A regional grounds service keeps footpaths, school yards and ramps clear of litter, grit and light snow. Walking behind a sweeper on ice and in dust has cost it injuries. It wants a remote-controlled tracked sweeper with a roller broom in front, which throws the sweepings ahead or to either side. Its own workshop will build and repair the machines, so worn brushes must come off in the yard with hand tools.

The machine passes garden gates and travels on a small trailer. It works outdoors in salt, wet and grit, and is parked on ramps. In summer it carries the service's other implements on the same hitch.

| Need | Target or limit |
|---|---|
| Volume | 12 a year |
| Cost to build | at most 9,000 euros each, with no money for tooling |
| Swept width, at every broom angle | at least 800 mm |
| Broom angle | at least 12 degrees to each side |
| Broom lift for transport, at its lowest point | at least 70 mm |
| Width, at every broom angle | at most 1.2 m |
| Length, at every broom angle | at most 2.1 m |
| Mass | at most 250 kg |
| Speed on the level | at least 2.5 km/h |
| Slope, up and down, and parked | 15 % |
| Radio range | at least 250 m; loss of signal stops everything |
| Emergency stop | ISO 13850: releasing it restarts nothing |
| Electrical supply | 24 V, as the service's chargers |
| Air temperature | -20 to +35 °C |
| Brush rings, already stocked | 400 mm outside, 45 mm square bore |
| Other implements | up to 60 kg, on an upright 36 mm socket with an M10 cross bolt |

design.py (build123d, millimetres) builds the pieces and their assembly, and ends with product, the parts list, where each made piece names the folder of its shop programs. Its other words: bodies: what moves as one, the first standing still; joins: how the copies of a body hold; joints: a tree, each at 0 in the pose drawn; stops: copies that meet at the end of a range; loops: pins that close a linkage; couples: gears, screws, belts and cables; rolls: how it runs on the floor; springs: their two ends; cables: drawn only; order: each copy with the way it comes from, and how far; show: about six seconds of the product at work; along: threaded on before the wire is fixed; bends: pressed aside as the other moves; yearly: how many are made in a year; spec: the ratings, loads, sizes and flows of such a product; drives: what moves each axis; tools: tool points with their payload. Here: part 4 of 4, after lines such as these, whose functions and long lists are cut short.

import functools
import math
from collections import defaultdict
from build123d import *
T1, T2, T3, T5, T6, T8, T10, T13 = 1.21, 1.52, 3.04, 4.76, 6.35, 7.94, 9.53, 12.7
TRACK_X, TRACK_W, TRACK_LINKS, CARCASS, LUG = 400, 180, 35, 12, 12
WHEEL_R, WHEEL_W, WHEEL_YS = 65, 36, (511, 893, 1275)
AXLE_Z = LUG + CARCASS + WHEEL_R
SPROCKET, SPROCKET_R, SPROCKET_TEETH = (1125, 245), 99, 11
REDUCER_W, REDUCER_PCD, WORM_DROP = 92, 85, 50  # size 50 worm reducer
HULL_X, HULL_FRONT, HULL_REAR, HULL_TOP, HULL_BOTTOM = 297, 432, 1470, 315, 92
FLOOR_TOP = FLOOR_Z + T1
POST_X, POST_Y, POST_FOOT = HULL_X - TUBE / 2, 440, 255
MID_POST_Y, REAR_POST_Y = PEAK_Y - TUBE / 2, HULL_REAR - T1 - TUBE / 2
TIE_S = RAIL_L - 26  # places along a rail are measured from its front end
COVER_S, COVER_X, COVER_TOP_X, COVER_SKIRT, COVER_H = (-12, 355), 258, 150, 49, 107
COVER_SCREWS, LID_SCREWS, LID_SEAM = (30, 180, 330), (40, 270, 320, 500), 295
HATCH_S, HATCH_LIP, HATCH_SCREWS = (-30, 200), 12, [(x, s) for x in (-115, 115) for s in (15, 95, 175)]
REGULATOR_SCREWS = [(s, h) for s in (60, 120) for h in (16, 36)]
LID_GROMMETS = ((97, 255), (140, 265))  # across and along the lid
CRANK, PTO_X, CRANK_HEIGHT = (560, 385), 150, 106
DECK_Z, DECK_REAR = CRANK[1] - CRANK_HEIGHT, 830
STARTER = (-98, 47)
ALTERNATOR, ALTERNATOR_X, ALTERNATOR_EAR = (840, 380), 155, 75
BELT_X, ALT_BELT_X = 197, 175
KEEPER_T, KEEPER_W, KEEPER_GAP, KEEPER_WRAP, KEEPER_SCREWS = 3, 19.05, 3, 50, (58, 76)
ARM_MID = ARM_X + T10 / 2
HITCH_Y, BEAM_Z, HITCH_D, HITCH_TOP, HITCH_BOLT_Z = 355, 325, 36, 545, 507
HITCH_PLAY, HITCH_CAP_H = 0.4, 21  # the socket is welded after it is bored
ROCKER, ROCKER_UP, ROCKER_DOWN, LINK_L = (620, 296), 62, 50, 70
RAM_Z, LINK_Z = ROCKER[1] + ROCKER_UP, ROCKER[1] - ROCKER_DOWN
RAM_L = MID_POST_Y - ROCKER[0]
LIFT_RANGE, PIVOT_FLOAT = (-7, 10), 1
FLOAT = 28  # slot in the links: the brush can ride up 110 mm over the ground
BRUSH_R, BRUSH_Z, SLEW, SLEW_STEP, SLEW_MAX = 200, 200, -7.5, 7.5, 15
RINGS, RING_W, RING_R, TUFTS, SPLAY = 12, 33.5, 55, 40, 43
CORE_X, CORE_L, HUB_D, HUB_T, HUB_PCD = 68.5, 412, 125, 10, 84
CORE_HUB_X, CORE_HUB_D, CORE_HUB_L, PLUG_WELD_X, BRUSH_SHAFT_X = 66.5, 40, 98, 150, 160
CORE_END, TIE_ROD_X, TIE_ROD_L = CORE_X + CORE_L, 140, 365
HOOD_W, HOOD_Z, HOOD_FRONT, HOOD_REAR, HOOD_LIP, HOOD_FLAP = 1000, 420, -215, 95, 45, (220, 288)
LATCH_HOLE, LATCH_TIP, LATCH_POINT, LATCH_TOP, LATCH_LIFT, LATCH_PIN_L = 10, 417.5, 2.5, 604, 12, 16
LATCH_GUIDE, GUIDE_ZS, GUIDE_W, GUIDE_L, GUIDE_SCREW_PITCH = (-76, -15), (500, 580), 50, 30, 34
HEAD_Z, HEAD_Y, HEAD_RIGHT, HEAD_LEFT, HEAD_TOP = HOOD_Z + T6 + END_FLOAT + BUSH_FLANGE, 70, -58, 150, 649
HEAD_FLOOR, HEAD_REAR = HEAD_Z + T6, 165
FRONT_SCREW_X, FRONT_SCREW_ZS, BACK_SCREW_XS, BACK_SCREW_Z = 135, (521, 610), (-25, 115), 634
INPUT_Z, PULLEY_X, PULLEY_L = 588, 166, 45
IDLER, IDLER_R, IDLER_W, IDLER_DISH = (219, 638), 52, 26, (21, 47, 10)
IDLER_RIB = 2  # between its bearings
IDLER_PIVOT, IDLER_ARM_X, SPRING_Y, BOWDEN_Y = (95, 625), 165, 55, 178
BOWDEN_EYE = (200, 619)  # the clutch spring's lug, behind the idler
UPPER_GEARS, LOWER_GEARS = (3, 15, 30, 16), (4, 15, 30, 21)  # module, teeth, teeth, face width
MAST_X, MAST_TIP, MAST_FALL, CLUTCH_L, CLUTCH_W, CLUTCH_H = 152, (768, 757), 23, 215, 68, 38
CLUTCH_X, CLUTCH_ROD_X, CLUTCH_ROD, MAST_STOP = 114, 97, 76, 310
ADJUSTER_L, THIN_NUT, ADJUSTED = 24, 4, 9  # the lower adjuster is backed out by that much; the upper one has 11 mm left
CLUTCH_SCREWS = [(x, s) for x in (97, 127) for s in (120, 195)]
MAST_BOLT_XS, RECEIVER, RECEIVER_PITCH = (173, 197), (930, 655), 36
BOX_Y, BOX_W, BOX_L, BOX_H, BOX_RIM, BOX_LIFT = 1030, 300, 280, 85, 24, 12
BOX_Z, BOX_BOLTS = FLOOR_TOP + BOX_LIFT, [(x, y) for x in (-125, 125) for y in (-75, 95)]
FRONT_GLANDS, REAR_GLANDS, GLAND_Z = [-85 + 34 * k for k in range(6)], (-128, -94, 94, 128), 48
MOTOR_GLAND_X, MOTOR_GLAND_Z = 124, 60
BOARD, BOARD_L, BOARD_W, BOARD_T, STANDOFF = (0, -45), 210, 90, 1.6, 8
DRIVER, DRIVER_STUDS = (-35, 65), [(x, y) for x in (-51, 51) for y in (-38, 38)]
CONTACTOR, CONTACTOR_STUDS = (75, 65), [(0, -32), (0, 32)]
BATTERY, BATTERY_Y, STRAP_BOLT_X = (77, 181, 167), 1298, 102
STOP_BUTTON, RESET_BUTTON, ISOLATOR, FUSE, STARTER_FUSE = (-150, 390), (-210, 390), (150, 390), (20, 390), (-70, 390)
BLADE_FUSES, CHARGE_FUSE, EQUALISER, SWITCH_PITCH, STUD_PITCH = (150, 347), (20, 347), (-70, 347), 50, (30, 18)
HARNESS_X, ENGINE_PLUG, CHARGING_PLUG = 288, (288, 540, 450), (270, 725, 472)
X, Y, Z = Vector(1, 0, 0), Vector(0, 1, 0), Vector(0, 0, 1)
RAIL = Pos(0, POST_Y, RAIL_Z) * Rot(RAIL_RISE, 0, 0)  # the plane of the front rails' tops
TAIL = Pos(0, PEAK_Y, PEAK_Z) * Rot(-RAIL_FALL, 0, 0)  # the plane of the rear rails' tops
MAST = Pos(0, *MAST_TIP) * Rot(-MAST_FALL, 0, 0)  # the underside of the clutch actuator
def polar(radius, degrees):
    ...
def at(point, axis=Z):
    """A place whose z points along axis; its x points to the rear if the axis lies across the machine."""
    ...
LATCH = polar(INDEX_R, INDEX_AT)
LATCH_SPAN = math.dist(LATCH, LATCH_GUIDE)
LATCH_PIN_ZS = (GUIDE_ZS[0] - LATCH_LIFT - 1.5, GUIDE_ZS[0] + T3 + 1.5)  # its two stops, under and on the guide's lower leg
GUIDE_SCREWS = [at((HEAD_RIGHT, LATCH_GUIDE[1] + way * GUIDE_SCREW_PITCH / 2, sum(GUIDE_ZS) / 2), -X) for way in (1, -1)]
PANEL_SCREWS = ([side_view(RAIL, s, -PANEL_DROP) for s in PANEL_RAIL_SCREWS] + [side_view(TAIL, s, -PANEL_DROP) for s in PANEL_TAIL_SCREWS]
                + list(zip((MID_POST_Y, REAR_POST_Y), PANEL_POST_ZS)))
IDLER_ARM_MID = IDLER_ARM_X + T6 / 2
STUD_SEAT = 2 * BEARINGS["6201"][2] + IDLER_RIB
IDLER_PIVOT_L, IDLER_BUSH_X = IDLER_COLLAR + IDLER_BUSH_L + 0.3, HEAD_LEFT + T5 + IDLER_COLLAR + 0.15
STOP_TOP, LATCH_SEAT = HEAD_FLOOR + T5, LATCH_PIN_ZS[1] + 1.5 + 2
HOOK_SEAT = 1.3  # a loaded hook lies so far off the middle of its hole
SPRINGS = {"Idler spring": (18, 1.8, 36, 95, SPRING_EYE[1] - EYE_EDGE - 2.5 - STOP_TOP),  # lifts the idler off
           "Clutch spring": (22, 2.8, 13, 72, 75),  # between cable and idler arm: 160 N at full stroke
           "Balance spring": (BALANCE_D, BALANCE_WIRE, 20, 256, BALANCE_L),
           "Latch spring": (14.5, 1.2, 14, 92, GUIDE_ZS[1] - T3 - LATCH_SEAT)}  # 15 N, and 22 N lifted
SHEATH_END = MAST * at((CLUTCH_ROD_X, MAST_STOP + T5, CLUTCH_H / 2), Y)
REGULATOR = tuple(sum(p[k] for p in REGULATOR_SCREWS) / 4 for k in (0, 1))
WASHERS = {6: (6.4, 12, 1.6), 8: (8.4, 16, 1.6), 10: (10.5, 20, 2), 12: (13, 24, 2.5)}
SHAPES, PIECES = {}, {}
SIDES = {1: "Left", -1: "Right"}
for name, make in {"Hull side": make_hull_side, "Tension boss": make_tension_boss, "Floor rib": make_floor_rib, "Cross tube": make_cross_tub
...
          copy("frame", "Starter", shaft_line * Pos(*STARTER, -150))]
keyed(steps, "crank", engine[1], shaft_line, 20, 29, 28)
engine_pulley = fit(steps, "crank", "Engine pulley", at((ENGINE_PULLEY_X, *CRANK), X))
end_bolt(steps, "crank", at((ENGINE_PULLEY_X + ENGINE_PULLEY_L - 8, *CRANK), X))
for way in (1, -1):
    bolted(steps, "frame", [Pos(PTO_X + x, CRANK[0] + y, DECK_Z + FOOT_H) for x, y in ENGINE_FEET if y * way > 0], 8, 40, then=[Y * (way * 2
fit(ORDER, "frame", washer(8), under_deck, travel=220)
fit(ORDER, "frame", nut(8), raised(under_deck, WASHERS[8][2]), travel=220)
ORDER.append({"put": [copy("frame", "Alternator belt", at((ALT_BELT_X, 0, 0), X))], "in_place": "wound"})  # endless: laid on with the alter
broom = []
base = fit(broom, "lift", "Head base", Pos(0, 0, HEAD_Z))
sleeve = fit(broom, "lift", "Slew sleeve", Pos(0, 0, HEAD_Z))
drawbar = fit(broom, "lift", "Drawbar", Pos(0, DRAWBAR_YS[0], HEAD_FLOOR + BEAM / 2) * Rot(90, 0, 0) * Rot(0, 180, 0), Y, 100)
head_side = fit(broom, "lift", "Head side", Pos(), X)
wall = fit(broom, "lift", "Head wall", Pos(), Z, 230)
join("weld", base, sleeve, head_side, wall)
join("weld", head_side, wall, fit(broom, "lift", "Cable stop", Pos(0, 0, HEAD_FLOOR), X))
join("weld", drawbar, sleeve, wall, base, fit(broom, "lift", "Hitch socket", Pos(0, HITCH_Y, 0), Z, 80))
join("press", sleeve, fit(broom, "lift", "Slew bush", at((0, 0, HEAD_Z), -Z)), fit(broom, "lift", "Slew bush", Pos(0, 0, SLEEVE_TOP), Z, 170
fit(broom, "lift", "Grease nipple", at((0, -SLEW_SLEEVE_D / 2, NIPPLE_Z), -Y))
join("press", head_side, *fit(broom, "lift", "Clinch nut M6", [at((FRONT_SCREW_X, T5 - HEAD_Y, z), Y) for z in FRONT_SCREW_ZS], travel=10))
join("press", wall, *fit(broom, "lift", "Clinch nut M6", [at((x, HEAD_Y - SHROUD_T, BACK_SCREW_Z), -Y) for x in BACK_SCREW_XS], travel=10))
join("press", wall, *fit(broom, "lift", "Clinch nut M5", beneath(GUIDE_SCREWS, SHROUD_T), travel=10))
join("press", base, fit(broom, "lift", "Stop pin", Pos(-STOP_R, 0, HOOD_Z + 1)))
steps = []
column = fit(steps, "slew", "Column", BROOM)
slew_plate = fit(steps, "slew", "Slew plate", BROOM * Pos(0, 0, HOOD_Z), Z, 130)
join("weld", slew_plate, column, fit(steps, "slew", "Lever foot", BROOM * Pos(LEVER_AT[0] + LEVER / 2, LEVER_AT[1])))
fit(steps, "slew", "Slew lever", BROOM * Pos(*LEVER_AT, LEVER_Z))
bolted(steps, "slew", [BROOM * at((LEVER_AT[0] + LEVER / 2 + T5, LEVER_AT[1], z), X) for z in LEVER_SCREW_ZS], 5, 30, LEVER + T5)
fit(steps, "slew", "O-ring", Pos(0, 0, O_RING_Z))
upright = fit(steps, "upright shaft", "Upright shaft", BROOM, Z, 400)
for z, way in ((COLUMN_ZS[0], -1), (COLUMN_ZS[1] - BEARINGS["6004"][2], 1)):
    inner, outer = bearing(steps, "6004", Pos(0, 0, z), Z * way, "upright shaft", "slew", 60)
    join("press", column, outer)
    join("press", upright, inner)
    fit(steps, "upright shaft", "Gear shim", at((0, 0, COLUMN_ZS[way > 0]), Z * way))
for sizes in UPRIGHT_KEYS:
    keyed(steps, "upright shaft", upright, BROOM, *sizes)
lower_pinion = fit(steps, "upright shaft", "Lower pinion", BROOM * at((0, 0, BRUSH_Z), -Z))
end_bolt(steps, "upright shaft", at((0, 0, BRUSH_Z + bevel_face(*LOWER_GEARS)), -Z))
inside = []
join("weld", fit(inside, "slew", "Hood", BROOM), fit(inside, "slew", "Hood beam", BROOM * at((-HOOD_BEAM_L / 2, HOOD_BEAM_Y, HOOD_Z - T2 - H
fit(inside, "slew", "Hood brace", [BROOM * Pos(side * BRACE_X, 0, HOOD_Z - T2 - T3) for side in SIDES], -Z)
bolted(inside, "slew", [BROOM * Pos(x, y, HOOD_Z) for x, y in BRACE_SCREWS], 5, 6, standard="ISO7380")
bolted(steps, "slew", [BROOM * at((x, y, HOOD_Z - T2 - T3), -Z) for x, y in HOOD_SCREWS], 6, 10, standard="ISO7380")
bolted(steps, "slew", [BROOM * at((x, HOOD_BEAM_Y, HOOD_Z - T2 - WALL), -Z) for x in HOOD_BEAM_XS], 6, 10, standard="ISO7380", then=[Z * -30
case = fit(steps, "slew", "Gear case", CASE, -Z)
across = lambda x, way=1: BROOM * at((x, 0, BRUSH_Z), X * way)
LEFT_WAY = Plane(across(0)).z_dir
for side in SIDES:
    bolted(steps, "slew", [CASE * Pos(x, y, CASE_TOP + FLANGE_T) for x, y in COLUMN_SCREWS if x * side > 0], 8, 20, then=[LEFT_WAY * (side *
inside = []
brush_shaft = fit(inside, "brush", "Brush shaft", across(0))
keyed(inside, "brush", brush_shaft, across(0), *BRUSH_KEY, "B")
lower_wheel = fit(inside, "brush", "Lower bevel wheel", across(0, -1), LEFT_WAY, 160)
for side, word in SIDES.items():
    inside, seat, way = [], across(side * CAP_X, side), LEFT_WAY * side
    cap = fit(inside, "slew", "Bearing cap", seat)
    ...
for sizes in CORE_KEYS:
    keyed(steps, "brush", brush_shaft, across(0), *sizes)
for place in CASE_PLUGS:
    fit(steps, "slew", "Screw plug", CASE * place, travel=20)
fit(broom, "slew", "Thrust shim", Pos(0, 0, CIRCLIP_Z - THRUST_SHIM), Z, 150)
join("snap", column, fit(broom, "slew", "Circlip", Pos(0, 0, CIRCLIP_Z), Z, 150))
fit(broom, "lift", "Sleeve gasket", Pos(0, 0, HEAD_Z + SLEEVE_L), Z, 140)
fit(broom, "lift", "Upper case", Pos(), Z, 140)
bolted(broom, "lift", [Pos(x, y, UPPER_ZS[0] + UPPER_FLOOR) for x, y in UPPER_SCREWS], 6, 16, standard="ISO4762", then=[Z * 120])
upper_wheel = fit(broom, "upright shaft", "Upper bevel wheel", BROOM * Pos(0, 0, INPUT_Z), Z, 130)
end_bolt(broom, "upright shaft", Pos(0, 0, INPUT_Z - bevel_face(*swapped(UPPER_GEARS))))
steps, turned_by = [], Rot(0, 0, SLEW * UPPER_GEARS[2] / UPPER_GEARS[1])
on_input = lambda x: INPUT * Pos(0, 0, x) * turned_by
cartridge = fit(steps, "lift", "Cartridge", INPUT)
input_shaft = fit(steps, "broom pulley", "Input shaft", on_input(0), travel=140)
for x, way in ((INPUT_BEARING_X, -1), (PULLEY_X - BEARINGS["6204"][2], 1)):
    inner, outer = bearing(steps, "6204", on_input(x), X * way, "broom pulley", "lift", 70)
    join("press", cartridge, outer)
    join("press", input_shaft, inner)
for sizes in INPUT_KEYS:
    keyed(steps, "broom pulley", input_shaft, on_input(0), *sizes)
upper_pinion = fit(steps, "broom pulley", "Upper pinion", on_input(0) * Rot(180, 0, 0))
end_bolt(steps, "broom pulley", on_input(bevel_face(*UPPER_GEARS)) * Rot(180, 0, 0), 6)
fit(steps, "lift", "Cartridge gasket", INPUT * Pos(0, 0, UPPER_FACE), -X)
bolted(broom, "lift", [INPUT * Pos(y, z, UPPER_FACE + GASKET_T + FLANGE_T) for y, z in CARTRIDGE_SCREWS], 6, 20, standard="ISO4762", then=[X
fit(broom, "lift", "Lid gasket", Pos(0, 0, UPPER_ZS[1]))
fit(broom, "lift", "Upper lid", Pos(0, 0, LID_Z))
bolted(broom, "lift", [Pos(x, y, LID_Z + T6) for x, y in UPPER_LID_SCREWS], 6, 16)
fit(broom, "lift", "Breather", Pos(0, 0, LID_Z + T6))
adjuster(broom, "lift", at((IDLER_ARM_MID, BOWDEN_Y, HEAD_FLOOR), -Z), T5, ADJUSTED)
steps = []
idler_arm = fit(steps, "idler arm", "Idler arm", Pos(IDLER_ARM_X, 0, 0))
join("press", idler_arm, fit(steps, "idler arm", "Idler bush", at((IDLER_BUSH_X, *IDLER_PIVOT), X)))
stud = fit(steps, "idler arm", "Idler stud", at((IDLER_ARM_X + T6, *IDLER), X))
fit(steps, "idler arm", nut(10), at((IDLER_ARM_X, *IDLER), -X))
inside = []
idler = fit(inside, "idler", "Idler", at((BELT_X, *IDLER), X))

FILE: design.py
for way in (-1, 1):
    if way > 0:
        fit(inside, "idler arm", "Shim", at((BELT_X - IDLER_RIB / 2, *IDLER), X))
    join("press", idler, bearing(inside, "6201", at((BELT_X + way * IDLER_RIB / 2, *IDLER), X * way), X * way, "idler arm", "idler")[1])
group(steps, "idler", inside, X, 70)
fit(steps, "idler arm", nut(12), at((BELT_X + STUD_SEAT / 2, *IDLER), X))
fit(broom, "lift", "Idler pivot", at((HEAD_LEFT + T5, *IDLER_PIVOT), X))
group(broom, "idler arm", steps, X, 80)
fit(broom, "lift", "End washer", at((HEAD_LEFT + T5 + IDLER_PIVOT_L, *IDLER_PIVOT), X))
bolted(broom, "lift", [at((HEAD_LEFT + T5 + IDLER_PIVOT_L + T3, *IDLER_PIVOT), X)], 8, 45, IDLER_PIVOT_L + T3 + T5)
coil(broom, "Idler spring", ("lift", (IDLER_ARM_MID, SPRING_Y, STOP_TOP)), ("idler arm", (IDLER_ARM_MID, SPRING_Y, STOP_TOP + SPRINGS["Idler spring"][4])), X)
lug, adjuster_tip = Vector(IDLER_ARM_MID, *BOWDEN_EYE), Vector(IDLER_ARM_MID, BOWDEN_Y, HEAD_FLOOR - THIN_NUT - ADJUSTED + ADJUSTER_L)
wire_way = (lug - adjuster_tip).normalized()
arm_hook = lug - wire_way * HOOK_SEAT
cable_hook = arm_hook - wire_way * SPRINGS["Clutch spring"][4]
coil(broom, "Clutch spring", ("cable eye", cable_hook), ("idler arm", arm_hook), -wire_way)
fit(broom, "cable eye", "Cable eye", at(cable_hook, wire_way), -wire_way, 20)
broom_pulley = fit(broom, "broom pulley", "Broom pulley", on_input(PULLEY_X), travel=80)
end_bolt(broom, "broom pulley", on_input(PULLEY_X + PULLEY_L))
fit(broom, "lift", "Head cover", Pos(), Z, 220)
bolted(broom, "lift", [at((FRONT_SCREW_X, -HEAD_Y - T1, z), -Y) for z in FRONT_SCREW_ZS], 6, 12, washed=True)
bolted(broom, "lift", [at((x, HEAD_Y + T1, BACK_SCREW_Z), Y) for x in BACK_SCREW_XS], 6, 12, washed=True)

# The slew latch is lifted by its knob, on the line of its spring and above the two legs of its guide.
steps, LATCH_PLACE = [], Pos(*LATCH) * Rot(0, 0, math.degrees(math.atan2(LATCH_GUIDE[1] - LATCH[1], LATCH_GUIDE[0] - LATCH[0])))
latch_guide = fit(steps, "lift", "Latch guide", Pos())
fit(steps, "latch", washer(10), Pos(*LATCH_GUIDE, LATCH_SEAT - WASHERS[10][2]), -X)
coil(steps, "Latch spring", ("latch", (*LATCH_GUIDE, LATCH_SEAT)), ("lift", (*LATCH_GUIDE, GUIDE_ZS[1] - T3)), -X)
latch = fit(steps, "latch", "Slew latch", LATCH_PLACE, -Z, 120)
latch_pins = fit(steps, "latch", "Latch pin", [LATCH_PLACE * at((LATCH_SPAN, -LATCH_PIN_L / 2, z), Y) for z in LATCH_PIN_ZS], travel=40)
join("press", latch, *latch_pins)
join("glue", latch, fit(steps, "latch", "Knob", Pos(*LATCH_GUIDE, LATCH_TOP)))
group(broom, "latch", steps, Z, 240)
bolted(broom, "lift", raised(GUIDE_SCREWS, T3), 5, 8, standard="ISO7380")

# Brush halves. The tie rod draws core, seal sleeve and bearing tight on the shaft.
for side, word in SIDES.items():
    steps, way = [], LEFT_WAY * side
    half = lambda x: across(side * x, side)
    fit(broom, "brush", "Tie rod", half(TIE_ROD_X + TIE_ROD_L))
    core = fit(steps, "brush", "Brush core", half(CORE_X))
    join("weld", core, fit(steps, "brush", "Core disc", half(CORE_X), -way), fit(steps, "brush", "Core hub", half(CORE_HUB_X), -way, 110))
    group(broom, f"{word.lower()} core", steps, way, 470)
    for k in range(RINGS):
        fit(broom, "brush", "Brush ring" if k else "Splayed brush ring", half(CORE_X + T3 + k * RING_W) * Rot(0, 0, 90 * k), travel=480 - k * RING_W)
    fit(broom, "brush", "Drive plate", half(CORE_END - T6))
    fit(broom, "brush", "End hub", half(CORE_END))
    bolted(broom, "brush", [half(CORE_END + HUB_T) * Pos(*polar(HUB_PCD / 2, 45 + 90 * k)) for k in range(4)], 6, 16)
    fit(broom, "brush", washer(10), half(CORE_END + HUB_T))
    fit(broom, "brush", nut(10), half(CORE_END + HUB_T + WASHERS[10][2]))
group(ORDER, "broom", broom, [Z * 125, Y * -400])
bolted(ORDER, "lift", [at((57.15 / 2, HITCH_Y, HITCH_BOLT_Z), X)], 10, 70, 57.15)
fit(ORDER, "lift", "Hitch cap", Pos(0, HITCH_Y, HITCH_TOP))
bolted(ORDER, "lift", [Pos(0, HITCH_Y, HITCH_TOP + HITCH_CAP_H)], 10, 35)
broom_belt = copy("lift", "Broom belt", at((BELT_X, 0, 0), X))
ORDER.append({"put": [broom_belt], "in_place": "wound"})  # endless: laid on slack, with the idler up
fit(ORDER, "frame", "Belt keeper", Pos(BELT_X, *CRANK) * Rot(0, 0, 90), [Y * 20, Z * 400])
bolted(ORDER, "frame", raised(keeper_screws, KEEPER_T), 5, 10, standard="ISO7380")

# Covers and mast
steps = []
lid = fit(steps, "frame", "Rear lid", TAIL)
join("snap", lid, *fit(steps, "frame", "Grommet", [TAIL * Pos(x, s) for x, s in LID_GROMMETS], travel=15))
group(ORDER, "rear lid", steps, Z, 80)
fit(ORDER, "frame", "Battery lid", TAIL, Z, 80)
bolted(ORDER, "frame", [TAIL * Pos(side * POST_X, s, T1) for side in SIDES for s in LID_SCREWS], 5, 16, standard="ISO7380")
for side in SIDES:
    fit(ORDER, "frame", "Side panel", plate_at(HULL_X, T1, side), [X * side * 8, Z * 350])
    bolted(ORDER, "frame", [at((side * (HULL_X + T1), *p), X * side) for p in PANEL_SCREWS], 5, 16, standard="ISO7380")
steps = []
cover = fit(steps, "frame", "Top cover", RAIL)

join("press", cover, *fit(steps, "frame", "Clinch nut M5", beneath([RAIL * Pos(x, s, COVER_H) for x, s in HATCH_SCREWS], T1), travel=10))
fit(steps, "frame", "Regulator", RAIL * at((COVER_X - T1, *REGULATOR), X), -X, 30)
bolted(steps, "frame", [RAIL * at((COVER_X, s, h), X) for s, h in REGULATOR_SCREWS], 5, 10, standard="ISO7380")
group(ORDER, "top cover", steps, Z, 200)
bolted(ORDER, "frame", [RAIL * Pos(side * POST_X, s, T1) for side in SIDES for s in COVER_SCREWS], 5, 16, standard="ISO7380")
fit(ORDER, "frame", "Hatch", RAIL * Pos(0, 0, COVER_H))
bolted(ORDER, "frame", [RAIL * Pos(x, s, COVER_H + T1) for x, s in HATCH_SCREWS], 5, 6, standard="ISO7380")
steps = []
fit(steps, "frame", "Mast", Pos())
adjuster(steps, "frame", SHEATH_END, T5)
clutch_unit = [copy("frame", "Clutch actuator", MAST), copy("clutch rod", "Clutch rod", MAST * at((CLUTCH_ROD_X, CLUTCH_L + CLUTCH_ROD, CLUTCH_H / 2), Y))]
put(steps, clutch_unit, Plane(MAST).z_dir)
bolted(steps, "frame", [MAST * at((x, s, -T5), -Z) for x, s in CLUTCH_SCREWS], 5, 12, standard="ISO7380")
group(ORDER, "mast", steps, Z, 100)
bolted(ORDER, "frame", [RAIL * Pos(x, TIE_S, T5) for x in MAST_BOLT_XS], 6, 20)
receiver_place = at((MAST_X + T5, *RECEIVER), X)
fit(ORDER, "frame", "Receiver", receiver_place)
bolted(ORDER, "frame", [receiver_place * Pos(way * RECEIVER_PITCH / 2, 0, 3) for way in (1, -1)], 4, 8, standard="ISO7380")
fit(ORDER, "frame", "Engine plug", at(ENGINE_PLUG, Y), X, 100)
fit(ORDER, "frame", "Charging plug", Pos(*CHARGING_PLUG), X, 100)


@functools.cache
def piece(name):
    return SHAPES[name]()


def copies(name):
    return [place * piece(name) for place in PLACES[name]]



def cable(d, finish, *corners, sweep=0):
    """Straight runs between corners, joined by bends of 3.5 diameters' radius or more, and of sweep where there is room. A corner is (x, y, z) on the frame, or (body, (x, y, z))."""
    bodies, points = zip(*[(c[0], Vector(c[1])) if isinstance(c, tuple) and isinstance(c[0], str) else ("frame", Vector(c)) for c in corners])
    ways = [(b - a).normalized() for a, b in zip(points, points[1:])]
    through = [(bodies[0], points[0], ways[0])]
    for k in range(1, len(ways)):
        half = math.tan(math.radians(ways[k - 1].get_angle(ways[k]) / 2))
        room = 0.45 * min((points[k] - points[k - 1]).length, (points[k + 1] - points[k]).length)
        cut = max(3.5 * d * half, d, min(sweep * half, room))
        through += [(bodies[k], points[k] - ways[k - 1] * cut, ways[k - 1]), (bodies[k], points[k] + ways[k] * cut, ways[k])]
    through.append((bodies[-1], points[-1], ways[-1]))
    return {"d": d, "finish": finish, "through": [[body, [round(v, 2) for v in p], [round(v, 4) for v in way]] for body, p, way in through]}


def spot(frame, *point):
    return (frame * Pos(*point)).position


# The relay board's sockets: x and y on the board, and the number of poles. Each of the front row lies in line with its gland.
FRONT_ROW = {"right brake": 2, "receiver": 3, "clutch": 2, "lift": 2, "engine": 5, "left brake": 2}
SOCKETS = {name: (x, -32, poles) for x, (name, poles) in zip(FRONT_GLANDS, FRONT_ROW.items())}
SOCKETS.update({"stop": (-80, 32, 3), "driver": (-45, 32, 2), "coil": (50, 32, 2), "supply": (80, 32, 3)})
RED, DARK, GREY = "#c0241c plastic", "#1c1c1e plastic", "#8c8e92 plastic"
GLAND_LINE, OVERHEAD, OVER_BOX = BOX_Z + GLAND_Z, BOX_Z + 76, BOX_Z + BOX_H + 32
STRIP_Z, STRIP_YS = BOX_Z + T2 + 36, (BOX_Y + DRIVER[1] - 37, BOX_Y + DRIVER[1] + 37)
POLE_X, POLE_YS, POLE_Z = BATTERY[0] / 2 + 0.1, (BATTERY_Y - 73, BATTERY_Y + 73), FLOOR_TOP + T2 + BATTERY[2] + 4.5
STUD_Y, CONTACT_Y, CONTACT_Z = HULL_REAR - T1 - 44, BOX_Y + CONTACTOR[1], BOX_Z + T2 + 59
MOTOR_X, MOTOR_END, MOTOR_Z = HULL_X - REDUCER_W / 2, SPROCKET[0] - 311, SPROCKET[1] - WORM_DROP


def socket(name, rise=GLAND_LINE):
    x, y, _ = SOCKETS[name]
    return [(BOARD[0] + x, BOX_Y + BOARD[1] + y, z) for z in (BOX_Z + STANDOFF + BOARD_T, rise)]


def out_front(name, y, z=None):
    """From a socket through its gland in the box's front wall, on to y, and up to z."""
    return socket(name) + [(SOCKETS[name][0], y, height) for height in (GLAND_LINE, z) if height]


def terminal(unit, side, pole=0, ahead=0):
    """The tip of a stud of a unit on the back wall, or a point so far ahead of it."""
    return Vector(unit[0] + side * STUD_PITCH[0] / 2, STUD_Y - ahead, unit[1] + pole * STUD_PITCH[1] / 2)


def jumper(d, finish, start, end, reach):
    """A short loop between two studs on the back wall."""
    return cable(d, finish, start, start - Y * reach, end - Y * reach, end)


def fuse_link(pole, reach):
    """From the load side of a pole of the storage switch, sideways, to its blade fuse."""
    start, end = (terminal(unit, 1, way, -7) + X * 4 for unit, way in ((ISOLATOR, pole), (BLADE_FUSES, -pole)))
    return cable(3.5, RED, start, start + X * reach, end + X * reach, end)


def motor_lead(side):
    x, z = side * MOTOR_GLAND_X, BOX_Z + MOTOR_GLAND_Z
    return cable(12, DARK, (DRIVER[0] + side * 38, STRIP_YS[0] - 7, STRIP_Z - 6), (x, BOX_Y - 60, z), (x, 760, z), (side * (MOTOR_X - 14), 760, z), (side * (MOTOR_X - 14), MOTOR_END, z))


def brake_lead(side):
    return cable(5, DARK, *out_front(f"{SIDES[side].lower()} brake", 730), (side * (MOTOR_X + 12), 730, MOTOR_Z + 14), (side * (MOTOR_X + 12), MOTOR_END, MOTOR_Z + 14))


# Supply rails and what hangs on them:
#   24 V, 80 A: two 12 V 20 Ah starter batteries in series, with an equaliser > fuse > storage switch, pole 1 > contactor > driver (2 x 60 A), in 10 mm2.
#   28 V, 40 A: alternator and charging plug > 50 A fuse > battery's plus, so no switch parts the alternator from the battery; it returns through the crankcase.
#   24 V, 10 A: switch, pole 1 > blade fuse > relay board, in 1.5 mm2. Two relays reverse the lift actuator (2.5 A). Two more run the clutch actuator (1.3 A) in
#       while their coils are fed, and out to its limit switch at rest.
#   24 V ready: stop button > a relay that holds itself once the reset button is pressed. Releasing the stop button starts nothing.
#   24 V armed, 3 A: ready > arming relay, which the processor closes on the radio's command, with the sticks at neutral > contactor coil, regulator, coils of
#   24 V brakes: armed > brake relay > both brakes (0.5 A each), which are lifted only while a stick is off neutral.
#   12 V, 60 A for seconds: lower battery > 80 A fuse > switch, pole 2 > starter; from there too, 7.5 A blade fuse > starter relay > solenoid.
#   5 V, 0.5 A: the board's converter > its processor and the receiver.
#   Track motors (21 A, 42 A peak): driver M1 and M2, 2 x 6 mm2. The board steers the driver by a serial line.
#   Sensors: oil level switch through the engine harness; battery voltage and the ready rail on the board; motor current in the driver.
# Leads end in ring terminals or plugs, and are tied to the frame every 200 mm; terminals, ties and the board's plugs aren't drawn
CABLES = [
    cable(7, RED, (-POLE_X + 7, POLE_YS[1], POLE_Z), (POLE_X - 7, POLE_YS[1], POLE_Z)),
    cable(7, RED, (POLE_X, POLE_YS[0], POLE_Z + 3.5), (POLE_X, POLE_YS[0], FUSE[1]), terminal(FUSE, -1, 0, 85), terminal(FUSE, -1)),
    jumper(7, RED, terminal(FUSE, 1), terminal(ISOLATOR, -1, 1), 35),
    cable(7, RED, terminal(ISOLATOR, 1, 1), terminal(ISOLATOR, 1, 1, 55), (REAR_GLANDS[2], 1250, GLAND_LINE),
          (REAR_GLANDS[2], CONTACT_Y + 45, GLAND_LINE), (REAR_GLANDS[2], CONTACT_Y + 20, CONTACT_Z), (CONTACTOR[0] + 12, CONTACT_Y + 4, CONTACT_Z)),
    cable(7, RED, (CONTACTOR[0] - 16, CONTACT_Y, CONTACT_Z), (35, CONTACT_Y, CONTACT_Z), (-10, STRIP_YS[1], STRIP_Z + 30), (-10, STRIP_YS[1], STRIP_Z)),
    cable(7, DARK, (-POLE_X - 7, POLE_YS[0], POLE_Z), (REAR_GLANDS[0], POLE_YS[0], POLE_Z), (REAR_GLANDS[0], POLE_YS[0] + 10, GLAND_LINE),
          (REAR_GLANDS[0], STRIP_YS[1], GLAND_LINE), (-58, STRIP_YS[1], STRIP_Z + 40), (-58, STRIP_YS[1], STRIP_Z)),
    motor_lead(1), motor_lead(-1), brake_lead(1), brake_lead(-1),
    # starter, inside the hull on the deck; engine earth; engine harness
    cable(7, RED, (-POLE_X, POLE_YS[1], POLE_Z + 3.5), (-POLE_X, POLE_YS[1], 320), terminal(STARTER_FUSE, -1, 0, 54), terminal(STARTER_FUSE, -1)),
    jumper(7, RED, terminal(STARTER_FUSE, 1), terminal(ISOLATOR, -1, -1), 60),
    cable(7, RED, terminal(ISOLATOR, 1, -1), terminal(ISOLATOR, 1, -1, 30), (188, 1300, 380), (178, 1150, 296), (178, 860, DECK_Z + 4), (178, 455, DECK_Z + 4),
          (115, 455, DECK_Z + 4), (115, 455, CRANK[1] + STARTER[1] - 31)),
    cable(7, DARK, (-POLE_X, POLE_YS[0] - 7, POLE_Z), (-POLE_X, 1100, POLE_Z), (-POLE_X, 800, 310), (50, 730, 335), (50, CRANK[0] + 64, 335)),
    cable(8, GREY, *out_front("engine", 832, OVER_BOX), (90, 1010, OVER_BOX), (240, 1000, 530), (244, 890, 560), (HARNESS_X, 815, 551), (HARNESS_X, 710, 532),
          (HARNESS_X, 566, 513), (HARNESS_X, 486, 503), (HARNESS_X, 486, ENGINE_PLUG[2]), (HARNESS_X, 595, ENGINE_PLUG[2]), (PTO_X - 8, 585, 458)),

    # alternator: output, earth, regulator with its feed from the harness, charging plug
    cable(7, RED, (ALTERNATOR_X - 130, ALTERNATOR[0] + 25, ALTERNATOR[1]), (-10, ALTERNATOR[0] + 25, ALTERNATOR[1]), (-10, 1200, 370),
          terminal(CHARGE_FUSE, 1, 0, 100), terminal(CHARGE_FUSE, 1)),
    cable(7, RED, terminal(CHARGE_FUSE, -1), terminal(CHARGE_FUSE, -1, 0, 135), (0, POLE_YS[0], POLE_Z + 2), (POLE_X - 7, POLE_YS[0], POLE_Z + 2)),
    cable(7, DARK, (ALTERNATOR_X - 130, ALTERNATOR[0] - 25, ALTERNATOR[1]), (-5, ALTERNATOR[0] - 25, ALTERNATOR[1]), (-5, 755, 365), (100, 745, 345), (100, CRANK[0] + 64, 345)),
    cable(6, RED, spot(RAIL, COVER_X - 11, REGULATOR[0], REGULATOR[1] - 17), (COVER_X - 11, 544, 475), (276, 590, 475), spot(RAIL, 276, 260, -62), spot(RAIL, 276, 395, -62),
          (90, ALTERNATOR[0], 510), (90, ALTERNATOR[0], ALTERNATOR[1] + 62)),
    cable(3, RED, Vector(ENGINE_PLUG) + (-3, 0, 9), (COVER_X - 11, 515, 495), spot(RAIL, COVER_X - 11, REGULATOR[0] - 22, REGULATOR[1] - 17)),
    cable(7, DARK, (60, ALTERNATOR[0], ALTERNATOR[1] + 62), (60, ALTERNATOR[0] + 15, 525), (CHARGING_PLUG[0] - 30, 820, 530), (*CHARGING_PLUG[:2], 522),
          Vector(CHARGING_PLUG) - Z * 15),
    # equaliser
    jumper(3, RED, terminal(EQUALISER, 1, 1), terminal(FUSE, -1) - Z * 2, 20),
    jumper(3, RED, terminal(EQUALISER, -1, 1), terminal(STARTER_FUSE, -1) - Z * 2, 20),
    cable(3, DARK, terminal(EQUALISER, -1, -1), terminal(EQUALISER, -1, -1, 120), (-POLE_X, POLE_YS[0], 320), (-POLE_X, POLE_YS[0], POLE_Z + 3.5)),
    # actuators and receiver
    cable(6, RED, *out_front("lift", 845, 262), (262, 879, 262), ("ram", (ARM_MID + 6, 885, RAM_Z - 28))),
    cable(5, DARK, *out_front("clutch", 842, OVER_BOX), (FRONT_GLANDS[2], 1000, OVER_BOX), spot(TAIL, *LID_GROMMETS[1], -80), spot(TAIL, *LID_GROMMETS[1], 40),
          (143, 1103, 656), (143, 1035, 691), spot(MAST, LID_GROMMETS[1][0], CLUTCH_L + 20, CLUTCH_H - 6), spot(MAST, LID_GROMMETS[1][0], CLUTCH_L, CLUTCH_H - 6), sweep=50),
    cable(5, DARK, *out_front("receiver", 842, OVER_BOX), (FRONT_GLANDS[1], 940, OVER_BOX), (FRONT_GLANDS[1], 940, 530), (172, 870, 560), (172, 795, 625), (172, 805, 682),
          (172, 875, 678), (MAST_X + 14, 898, RECEIVER[1]), (MAST_X + 14, RECEIVER[0] - 13, RECEIVER[1])),
    # stop and reset buttons, the board's fused supply, and the links inside the box
    cable(6, DARK, *socket("stop"), (REAR_GLANDS[1], 1080, GLAND_LINE), (REAR_GLANDS[1], 1260, GLAND_LINE), (STOP_BUTTON[0], 1340, STOP_BUTTON[1]),
          (STOP_BUTTON[0], HULL_REAR - 44, STOP_BUTTON[1])),
    jumper(4, DARK, Vector(STOP_BUTTON[0] - 6, HULL_REAR - 44, STOP_BUTTON[1]), Vector(RESET_BUTTON[0], HULL_REAR - 44, RESET_BUTTON[1]), 25),
    fuse_link(1, 35), fuse_link(-1, 18),
    cable(6, RED, *socket("supply"), (REAR_GLANDS[3], 1060, GLAND_LINE), (REAR_GLANDS[3], 1290, GLAND_LINE), terminal(BLADE_FUSES, -1, 0, 45), terminal(BLADE_FUSES, -1, 0, -14)),
    cable(3, DARK, *[(x - 5, y, z) for x, y, z in socket("supply", OVERHEAD)], (-40, STRIP_YS[1], OVERHEAD), (-40, STRIP_YS[1], STRIP_Z)),
    cable(4, DARK, *socket("coil", BOX_Z + 40), (CONTACTOR[0], CONTACT_Y - 50, BOX_Z + 40), (CONTACTOR[0], CONTACT_Y - 22, BOX_Z + 40)),
    cable(3, GREY, *socket("driver", BOX_Z + 58), (DRIVER[0], STRIP_YS[0], BOX_Z + 58), (DRIVER[0], STRIP_YS[0], STRIP_Z)),
    # the clutch's Bowden cable, in a lined sheath: 300 degrees of bends, so the spring's 160 N ask 275 N of the actuator
    cable(5, DARK, ("clutch rod", spot(MAST, CLUTCH_ROD_X, CLUTCH_L + CLUTCH_ROD, CLUTCH_H / 2)), spot(TAIL, *LID_GROMMETS[0], 36), spot(TAIL, *LID_GROMMETS[0], -110),
          (174, 1110, 322), (174, 490, 322), ("lift", (IDLER_ARM_MID, 390, 364)), ("lift", (IDLER_ARM_MID, BOWDEN_Y, 364)),
          ("lift", adjuster_tip), ("cable eye", cable_hook - wire_way * 8), sweep=50),
]


if __name__ == "__main__":
    assembly = Compound(children=[
        *copies("Cross tube"),  # Cross tube
        *copies("Hull side"),  # Hull side
        *copies("Inner track plate"),  # Inner track plate
        *copies("Outer track plate"),  # Outer track plate
        *copies("Tension boss"),  # Tension boss
        *copies("Belly pan"),  # Belly pan
        *copies("Battery tray"),  # Battery tray
        *copies("Floor rib"),  # Floor rib
        *copies("Engine deck"),  # Engine deck
        *copies("Clinch nut M5"),  # Clinch nut M5
        *copies("Deck rib"),  # Deck rib
        *copies("Pivot bracket"),  # Pivot bracket
        *copies("Alternator bracket"),  # Alternator bracket
        *copies("Front post"),  # Front post
        *copies("Left mid post"),  # Left mid post
        *copies("Left rear post"),  # Left rear post
        *copies("Left front rail"),  # Left front rail
        *copies("Left rear rail"),  # Left rear rail
        *copies("Rail cap"),  # Rail cap
        *copies("Right mid post"),  # Right mid post
        *copies("Right rear post"),  # Right rear post
        *copies("Right front rail"),  # Right front rail
        *copies("Right rear rail"),  # Right rear rail
        *copies("Spring lug"),  # Spring lug
        *copies("Tie"),  # Tie
        *copies("Rivet nut M6"),  # Rivet nut M6
        *copies("Rivet nut M5"),  # Rivet nut M5
        *copies("Tension yoke"),  # Tension yoke
        *copies("Bolt M12x160"),  # Bolt M12x160
        *copies("Nut M12"),  # Nut M12
        *copies("Lock nut M12"),  # Lock nut M12
        *copies("Wheel"),  # Wheel
        *copies("Axle"),  # Axle
        *copies("Inner ring 6204"),  # Inner ring 6204
        *copies("Outer ring 6204"),  # Outer ring 6204
        *copies("Wheel spacer"),  # Wheel spacer
        *copies("Washer M10"),  # Washer M10
        *copies("Bolt M10x25"),  # Bolt M10x25
        *copies("Gearmotor"),  # Gearmotor
        *copies("Gearmotor output"),  # Gearmotor output
        *copies("Bearing housing"),  # Bearing housing
        *copies("Drive shaft"),  # Drive shaft
        *copies("Inner ring 6205"),  # Inner ring 6205
        *copies("Outer ring 6205"),  # Outer ring 6205
        *copies("Drive circlip"),  # Drive circlip
        *copies("Key 8x7x40"),  # Key 8x7x40
        *copies("Key 8x7x28"),  # Key 8x7x28
        *copies("Cap screw M8x70"),  # Cap screw M8x70
        *copies("End washer"),  # End washer
        *copies("Bolt M8x20"),  # Bolt M8x20
        *copies("Sprocket hub"),  # Sprocket hub
        *copies("Sprocket"),  # Sprocket
        *copies("Track"),  # Track
        *copies("Battery pad"),  # Battery pad
        *copies("Battery"),  # Battery
        *copies("Battery strap"),  # Battery strap
        *copies("Bolt M6x12"),  # Bolt M6x12
        *copies("Lock nut M6"),  # Lock nut M6
        *copies("Control box"),  # Control box
        *copies("Standoff"),  # Standoff
        *copies("Stud"),  # Stud
        *copies("Box stud"),  # Box stud
        *copies("Gland"),  # Gland
        *copies("Gland nut"),  # Gland nut
        *copies("Motor gland"),  # Motor gland
        *copies("Motor gland nut"),  # Motor gland nut
        *copies("Motor driver"),  # Motor driver
        *copies("Contactor"),  # Contactor
        *copies("Lock nut M4"),  # Lock nut M4
        *copies("Relay board"),  # Relay board
        *copies("Pan screw M3x6"),  # Pan screw M3x6
        *copies("Box spacer"),  # Box spacer
        *copies("Lid spacer"),  # Lid spacer
        *copies("Control box lid"),  # Control box lid
        *copies("Box gasket"),  # Box gasket
        *copies("Button screw M5x8"),  # Button screw M5x8
        *copies("Blade fuses"),  # Blade fuses
        *copies("Button screw M5x10"),  # Button screw M5x10
        *copies("Charge fuse"),  # Charge fuse
        *copies("Equaliser"),  # Equaliser
        *copies("Storage switch"),  # Storage switch
        *copies("Fuse holder"),  # Fuse holder
        *copies("Stop button"),  # Stop button
        *copies("Stop button nut"),  # Stop button nut
        *copies("Reset button"),  # Reset button
        *copies("Lift beam"),  # Lift beam
        *copies("Hitch pin"),  # Hitch pin
        *copies("Left lift arm"),  # Left lift arm
        *copies("Right lift arm"),  # Right lift arm
        *copies("Pivot bush"),  # Pivot bush
        *copies("Rocker"),  # Rocker
        *copies("Link"),  # Link
        *copies("Clevis pin"),  # Clevis pin
        *copies("Clip"),  # Clip
        *copies("Pivot sleeve"),  # Pivot sleeve
        *copies("Bolt M12x90"),  # Bolt M12x90
        *copies("Lift actuator"),  # Lift actuator
        *copies("Lift rod"),  # Lift rod
        *copies("Anchor pin"),  # Anchor pin
        *copies("Eye bolt"),  # Eye bolt
        *copies("Balance spring"),  # Balance spring
        *copies("Bolt M12x70"),  # Bolt M12x70
        *copies("Alternator"),  # Alternator
        *copies("Alternator rotor"),  # Alternator rotor
        *copies("Washer M8"),  # Washer M8
        *copies("Crankcase"),  # Crankcase
        *copies("Crankshaft"),  # Crankshaft
        *copies("Engine top"),  # Engine top
        *copies("Starter"),  # Starter
        *copies("Key 6x6x28"),  # Key 6x6x28
        *copies("Engine pulley"),  # Engine pulley
        *copies("Bolt M8x40"),  # Bolt M8x40
        *copies("Lock nut M8"),  # Lock nut M8
        *copies("Alternator belt"),  # Alternator belt
        *copies("Head base"),  # Head base
        *copies("Slew sleeve"),  # Slew sleeve
        *copies("Drawbar"),  # Drawbar
        *copies("Head side"),  # Head side
        *copies("Head wall"),  # Head wall
        *copies("Cable stop"),  # Cable stop
        *copies("Hitch socket"),  # Hitch socket
        *copies("Slew bush"),  # Slew bush
        *copies("Grease nipple"),  # Grease nipple
        *copies("Clinch nut M6"),  # Clinch nut M6
        *copies("Stop pin"),  # Stop pin
        *copies("Column"),  # Column
        *copies("Slew plate"),  # Slew plate
        *copies("Lever foot"),  # Lever foot
        *copies("Slew lever"),  # Slew lever
        *copies("Bolt M5x30"),  # Bolt M5x30
        *copies("Lock nut M5"),  # Lock nut M5
        *copies("O-ring"),  # O-ring
        *copies("Upright shaft"),  # Upright shaft
        *copies("Inner ring 6004"),  # Inner ring 6004
        *copies("Outer ring 6004"),  # Outer ring 6004
        *copies("Gear shim"),  # Gear shim
        *copies("Key 6x6x22"),  # Key 6x6x22
        *copies("Lower pinion"),  # Lower pinion
        *copies("Hood"),  # Hood
        *copies("Hood beam"),  # Hood beam
        *copies("Hood brace"),  # Hood brace
        *copies("Button screw M5x6"),  # Button screw M5x6
        *copies("Button screw M6x10"),  # Button screw M6x10
        *copies("Gear case"),  # Gear case
        *copies("Brush shaft"),  # Brush shaft
        *copies("Key 8x7x18"),  # Key 8x7x18
        *copies("Lower bevel wheel"),  # Lower bevel wheel
        *copies("Bearing cap"),  # Bearing cap
        *copies("Shaft seal"),  # Shaft seal
        *copies("Cap gasket"),  # Cap gasket
        *copies("Cap screw M6x20"),  # Cap screw M6x20
        *copies("Seal sleeve"),  # Seal sleeve
        *copies("Key 8x7x63"),  # Key 8x7x63
        *copies("Screw plug"),  # Screw plug
        *copies("Thrust shim"),  # Thrust shim
        *copies("Circlip"),  # Circlip
        *copies("Sleeve gasket"),  # Sleeve gasket
        *copies("Upper case"),  # Upper case
        *copies("Cap screw M6x16"),  # Cap screw M6x16
        *copies("Upper bevel wheel"),  # Upper bevel wheel
        *copies("Cartridge"),  # Cartridge
        *copies("Input shaft"),  # Input shaft
        *copies("Key 5x5x18"),  # Key 5x5x18
        *copies("Upper pinion"),  # Upper pinion
        *copies("Gear washer"),  # Gear washer
        *copies("Bolt M6x16"),  # Bolt M6x16
        *copies("Cartridge gasket"),  # Cartridge gasket
        *copies("Lid gasket"),  # Lid gasket
        *copies("Upper lid"),  # Upper lid
        *copies("Breather"),  # Breather
        *copies("Cable adjuster"),  # Cable adjuster
        *copies("Thin nut M8"),  # Thin nut M8
        *copies("Idler arm"),  # Idler arm
        *copies("Idler bush"),  # Idler bush
        *copies("Idler stud"),  # Idler stud
        *copies("Lock nut M10"),  # Lock nut M10
        *copies("Idler"),  # Idler
        *copies("Inner ring 6201"),  # Inner ring 6201
        *copies("Outer ring 6201"),  # Outer ring 6201
        *copies("Shim"),  # Shim
        *copies("Idler pivot"),  # Idler pivot
        *copies("Bolt M8x45"),  # Bolt M8x45
        *copies("Idler spring"),  # Idler spring
        *copies("Clutch spring"),  # Clutch spring
        *copies("Cable eye"),  # Cable eye
        *copies("Broom pulley"),  # Broom pulley
        *copies("Head cover"),  # Head cover
        *copies("Washer M6"),  # Washer M6
        *copies("Latch guide"),  # Latch guide
        *copies("Latch spring"),  # Latch spring
        *copies("Slew latch"),  # Slew latch
        *copies("Latch pin"),  # Latch pin
        *copies("Knob"),  # Knob
        *copies("Tie rod"),  # Tie rod
        *copies("Brush core"),  # Brush core
        *copies("Core disc"),  # Core disc
        *copies("Core hub"),  # Core hub
        *copies("Splayed brush ring"),  # Splayed brush ring
        *copies("Brush ring"),  # Brush ring
        *copies("Drive plate"),  # Drive plate
        *copies("End hub"),  # End hub
        *copies("Bolt M10x70"),  # Bolt M10x70
        *copies("Hitch cap"),  # Hitch cap
        *copies("Bolt M10x35"),  # Bolt M10x35
        *copies("Broom belt"),  # Broom belt
        *copies("Belt keeper"),  # Belt keeper
        *copies("Rear lid"),  # Rear lid
        *copies("Grommet"),  # Grommet
        *copies("Battery lid"),  # Battery lid
        *copies("Button screw M5x16"),  # Button screw M5x16
        *copies("Side panel"),  # Side panel
        *copies("Top cover"),  # Top cover
        *copies("Regulator"),  # Regulator
        *copies("Hatch"),  # Hatch
        *copies("Mast"),  # Mast
        *copies("Clutch actuator"),  # Clutch actuator
        *copies("Clutch rod"),  # Clutch rod
        *copies("Button screw M5x12"),  # Button screw M5x12
        *copies("Bolt M6x20"),  # Bolt M6x20
        *copies("Receiver"),  # Receiver
        *copies("Button screw M4x8"),  # Button screw M4x8
        *copies("Engine plug"),  # Engine plug
        *copies("Charging plug"),  # Charging plug
    ])


# ---------------------------------------------------------------- how it moves

def hinge(name, on, point, axis=X, moves=None, **more):
    return {"name": name, "type": "hinge", "on": on, "moves": moves or name, "at": list(point), "axis": list(axis), **more}


def slide(name, on, point, axis, travel, **more):
    return {"name": name, "type": "slide", "on": on, "moves": name, "at": list(point), "axis": list(axis), "range": list(travel), **more}


def rod_travel(lift):
    """How far the lift actuator's rod has gone in when the broom is raised by that angle."""
    tail = Vector(ROCKER[0] - LINK_L - CRANK[0], LINK_Z - CRANK[1]).rotate(Axis.Z, -lift) + Vector(*CRANK) - Vector(*ROCKER)
    swing = math.atan2(tail.Y, tail.X) + math.acos((ROCKER_DOWN ** 2 + tail.length ** 2 - LINK_L ** 2) / (2 * ROCKER_DOWN * tail.length)) + math.pi / 2
    return round(RAM_L - math.hypot(RAM_L + ROCKER_UP * math.sin(swing), ROCKER_UP * (math.cos(swing) - 1)), 1)


# The broom belt is 23 mm longer than drawn. It comes taut when the cable has pulled the idler arm down by 30 degrees, in 53 mm. The rest of the stroke stretches the
# clutch spring, which keeps 160 N in the belt's slack side and follows as the belt beds in; the adjusters then take up the stretch.
CLUTCH_RANGE, BELT_TAUT, BELT_PRESSED = (-74, 0), -30, -10
ENGINE_RPM, TRACK_RPM, TAIL_PIN = 3600, 75, [ARM_MID, ROCKER[0] - LINK_L, LINK_Z]
JOINTS, COUPLES, DRIVES = [], [], []
for side, word in SIDES.items():
    word = word.lower()
    JOINTS.append(hinge(f"{word} sprocket", "frame", (side * TRACK_X, *SPROCKET)))
    DRIVES.append({"joint": f"{word} sprocket", "by": gearmotors[word], "rated": 45, "peak": 90, "speed": 6 * TRACK_RPM, "brake": True})
    for name, y in zip(WHEEL_NAMES, WHEEL_YS):
        JOINTS.append(hinge(f"{word} {name}", "frame", (side * TRACK_X, y, AXLE_Z)))
        COUPLES.append({"follows": f"{word} {name}", "drive": f"{word} sprocket", "between": [wheels[f"{word} {name}"], sprockets[word]], "belt": tracks[word]})
JOINTS += [
    hinge("crank", "frame", (PTO_X, *CRANK)),
    hinge("alternator", "frame", (ALTERNATOR_X, *ALTERNATOR)),
    hinge("lift", "frame", (0, *CRANK), -X),
    hinge("rocker", "frame", (ARM_MID, *ROCKER)),
    hinge("link", "rocker", (ARM_MID, ROCKER[0], LINK_Z)),
    # the ground runs the lift frame's pin along the links' slots, and the broom's weight brings it back
    {"name": "float", "type": "turn-slide", "on": "link", "moves": "float", "at": TAIL_PIN, "axis": list(-Y), "about": list(X), "range": {"slide": [0, FLOAT]}, "holds_by": "load"},
    hinge("ram", "frame", (ARM_MID, MID_POST_Y, RAM_Z)),
    slide("lift rod", "ram", (ARM_MID, MID_POST_Y - 200, RAM_Z), Y, map(rod_travel, LIFT_RANGE), after={"float.slide": 0}),
    hinge("broom pulley", "lift", (BELT_X, 0, INPUT_Z)),
    hinge("upright shaft", "lift", (0, 0, HOOD_Z), Z),
    slide("latch", "lift", (*LATCH_GUIDE, GUIDE_ZS[0]), Z, (0, LATCH_LIFT)),
    hinge("slew", "lift", (0, 0, HEAD_Z), Z, range=[-SLEW_MAX - SLEW, SLEW_MAX - SLEW], after={"latch": LATCH_LIFT}, holds_by=[latch, slew_plate]),
    hinge("brush", "slew", (0, 0, BRUSH_Z), -LEFT_WAY),
    hinge("idler arm", "lift", (IDLER_ARM_MID, *IDLER_PIVOT), range=[BELT_TAUT, 0]),
    slide("cable eye", "lift", cable_hook, wire_way, CLUTCH_RANGE),
    hinge("idler", "idler arm", (BELT_X, *IDLER)),
    slide("clutch rod", "frame", (MAST * Pos(CLUTCH_ROD_X, CLUTCH_L, CLUTCH_H / 2)).position, Plane(MAST).y_dir, CLUTCH_RANGE),
]
COUPLES += [
    {"follows": "alternator", "drive": "crank", "between": [alternator[1], engine_pulley], "belt": "Alternator belt-1"},
    {"follows": "broom pulley", "drive": "crank", "between": [broom_pulley, engine_pulley], "belt": broom_belt},
    {"follows": "idler", "drive": "crank", "between": [idler, engine_pulley], "belt": broom_belt, "crossed": True},
    {"follows": "upright shaft", "drive": "broom pulley", "ratio": UPPER_GEARS[1] / UPPER_GEARS[2], "between": [upper_wheel, upper_pinion]},
    # slewing also rolls the lower wheel round its pinion, which turns the free brush by half that angle
    {"follows": "brush", "drive": "upright shaft", "ratio": LOWER_GEARS[1] / LOWER_GEARS[2], "between": [lower_wheel, lower_pinion]},
    {"follows": "cable eye", "drive": "clutch rod", "ratio": 1, "cable": True},
    {"follows": "idler arm", "drive": "clutch rod", "ratio": BELT_TAUT / CLUTCH_RANGE[0], "cable": True},
]
DRIVES += [  # the actuators hold by their self-locking screws, not by a brake; their limit switches are set to these ranges
    {"joint": "crank", "by": engine[:2], "rated": 16, "peak": 17, "speed": 6 * ENGINE_RPM},
    {"joint": "lift rod", "by": lift_unit, "rated": 2500, "peak": 3000, "speed": 10, "brake": True},
    {"joint": "clutch rod", "by": clutch_unit, "rated": 500, "peak": 700, "speed": 15, "brake": True},
]

product = {
    "name": "Remote-controlled tracked sweeper",
    "yearly": 12,
    "pieces": PIECES,
    "bodies": BODIES,
    "joins": JOINS,
    "joints": JOINTS,
    "loops": [{"between": ["float", "lift"], "at": TAIL_PIN, "axis": [1, 0, 0]},
              {"between": ["lift rod", "rocker"], "at": [ARM_MID, ROCKER[0], RAM_Z], "axis": [1, 0, 0]}],
    "couples": COUPLES,
    "stops": [{"joint": "slew", "at": way * SLEW_MAX - SLEW, "between": [slew_plate, "Stop pin-1"]} for way in (1, -1)]
             + [{"joint": "float.slide", "at": end, "between": [links[0], tail_pin]} for end in (0, FLOAT)]
             + [{"joint": "latch", "at": end, "between": [latch_guide, pin]} for end, pin in zip((LATCH_LIFT, 0), latch_pins)],
    "springs": HOOKED,
    "bends": [[broom_belt, idler]],
    "rolls": {"along": [0, -1, 0], "wheels": [["left middle wheel", wheels["left middle wheel"]]], "driven_by": "left middle wheel"},
    "drives": DRIVES,
    "tools": [{"on": hitch_pin, "at": [0, HITCH_Y, HITCH_TOP], "payload_kg": 60}],
    "cables": CABLES,
    "order": ORDER,
    "show": [{"move": {"lift rod": rod_travel(LIFT_RANGE[1]), "float.slide": 0}, "seconds": 1},
             {"move": {"latch": LATCH_LIFT}, "seconds": 0.3},
             {"move": {"slew": SLEW_MAX - SLEW}, "seconds": 0.8},
             {"move": {"latch": 0}, "seconds": 0.3},
             {"move": {"lift rod": 0, "float.slide": 0, "clutch rod": BELT_PRESSED}, "seconds": 1},
             {"move": {"crank": 12000, "left sprocket": 540, "right sprocket": 540}, "seconds": 3.5, "steady": True}],
    "spec": {"grams": 190000, "volts": 24},
}
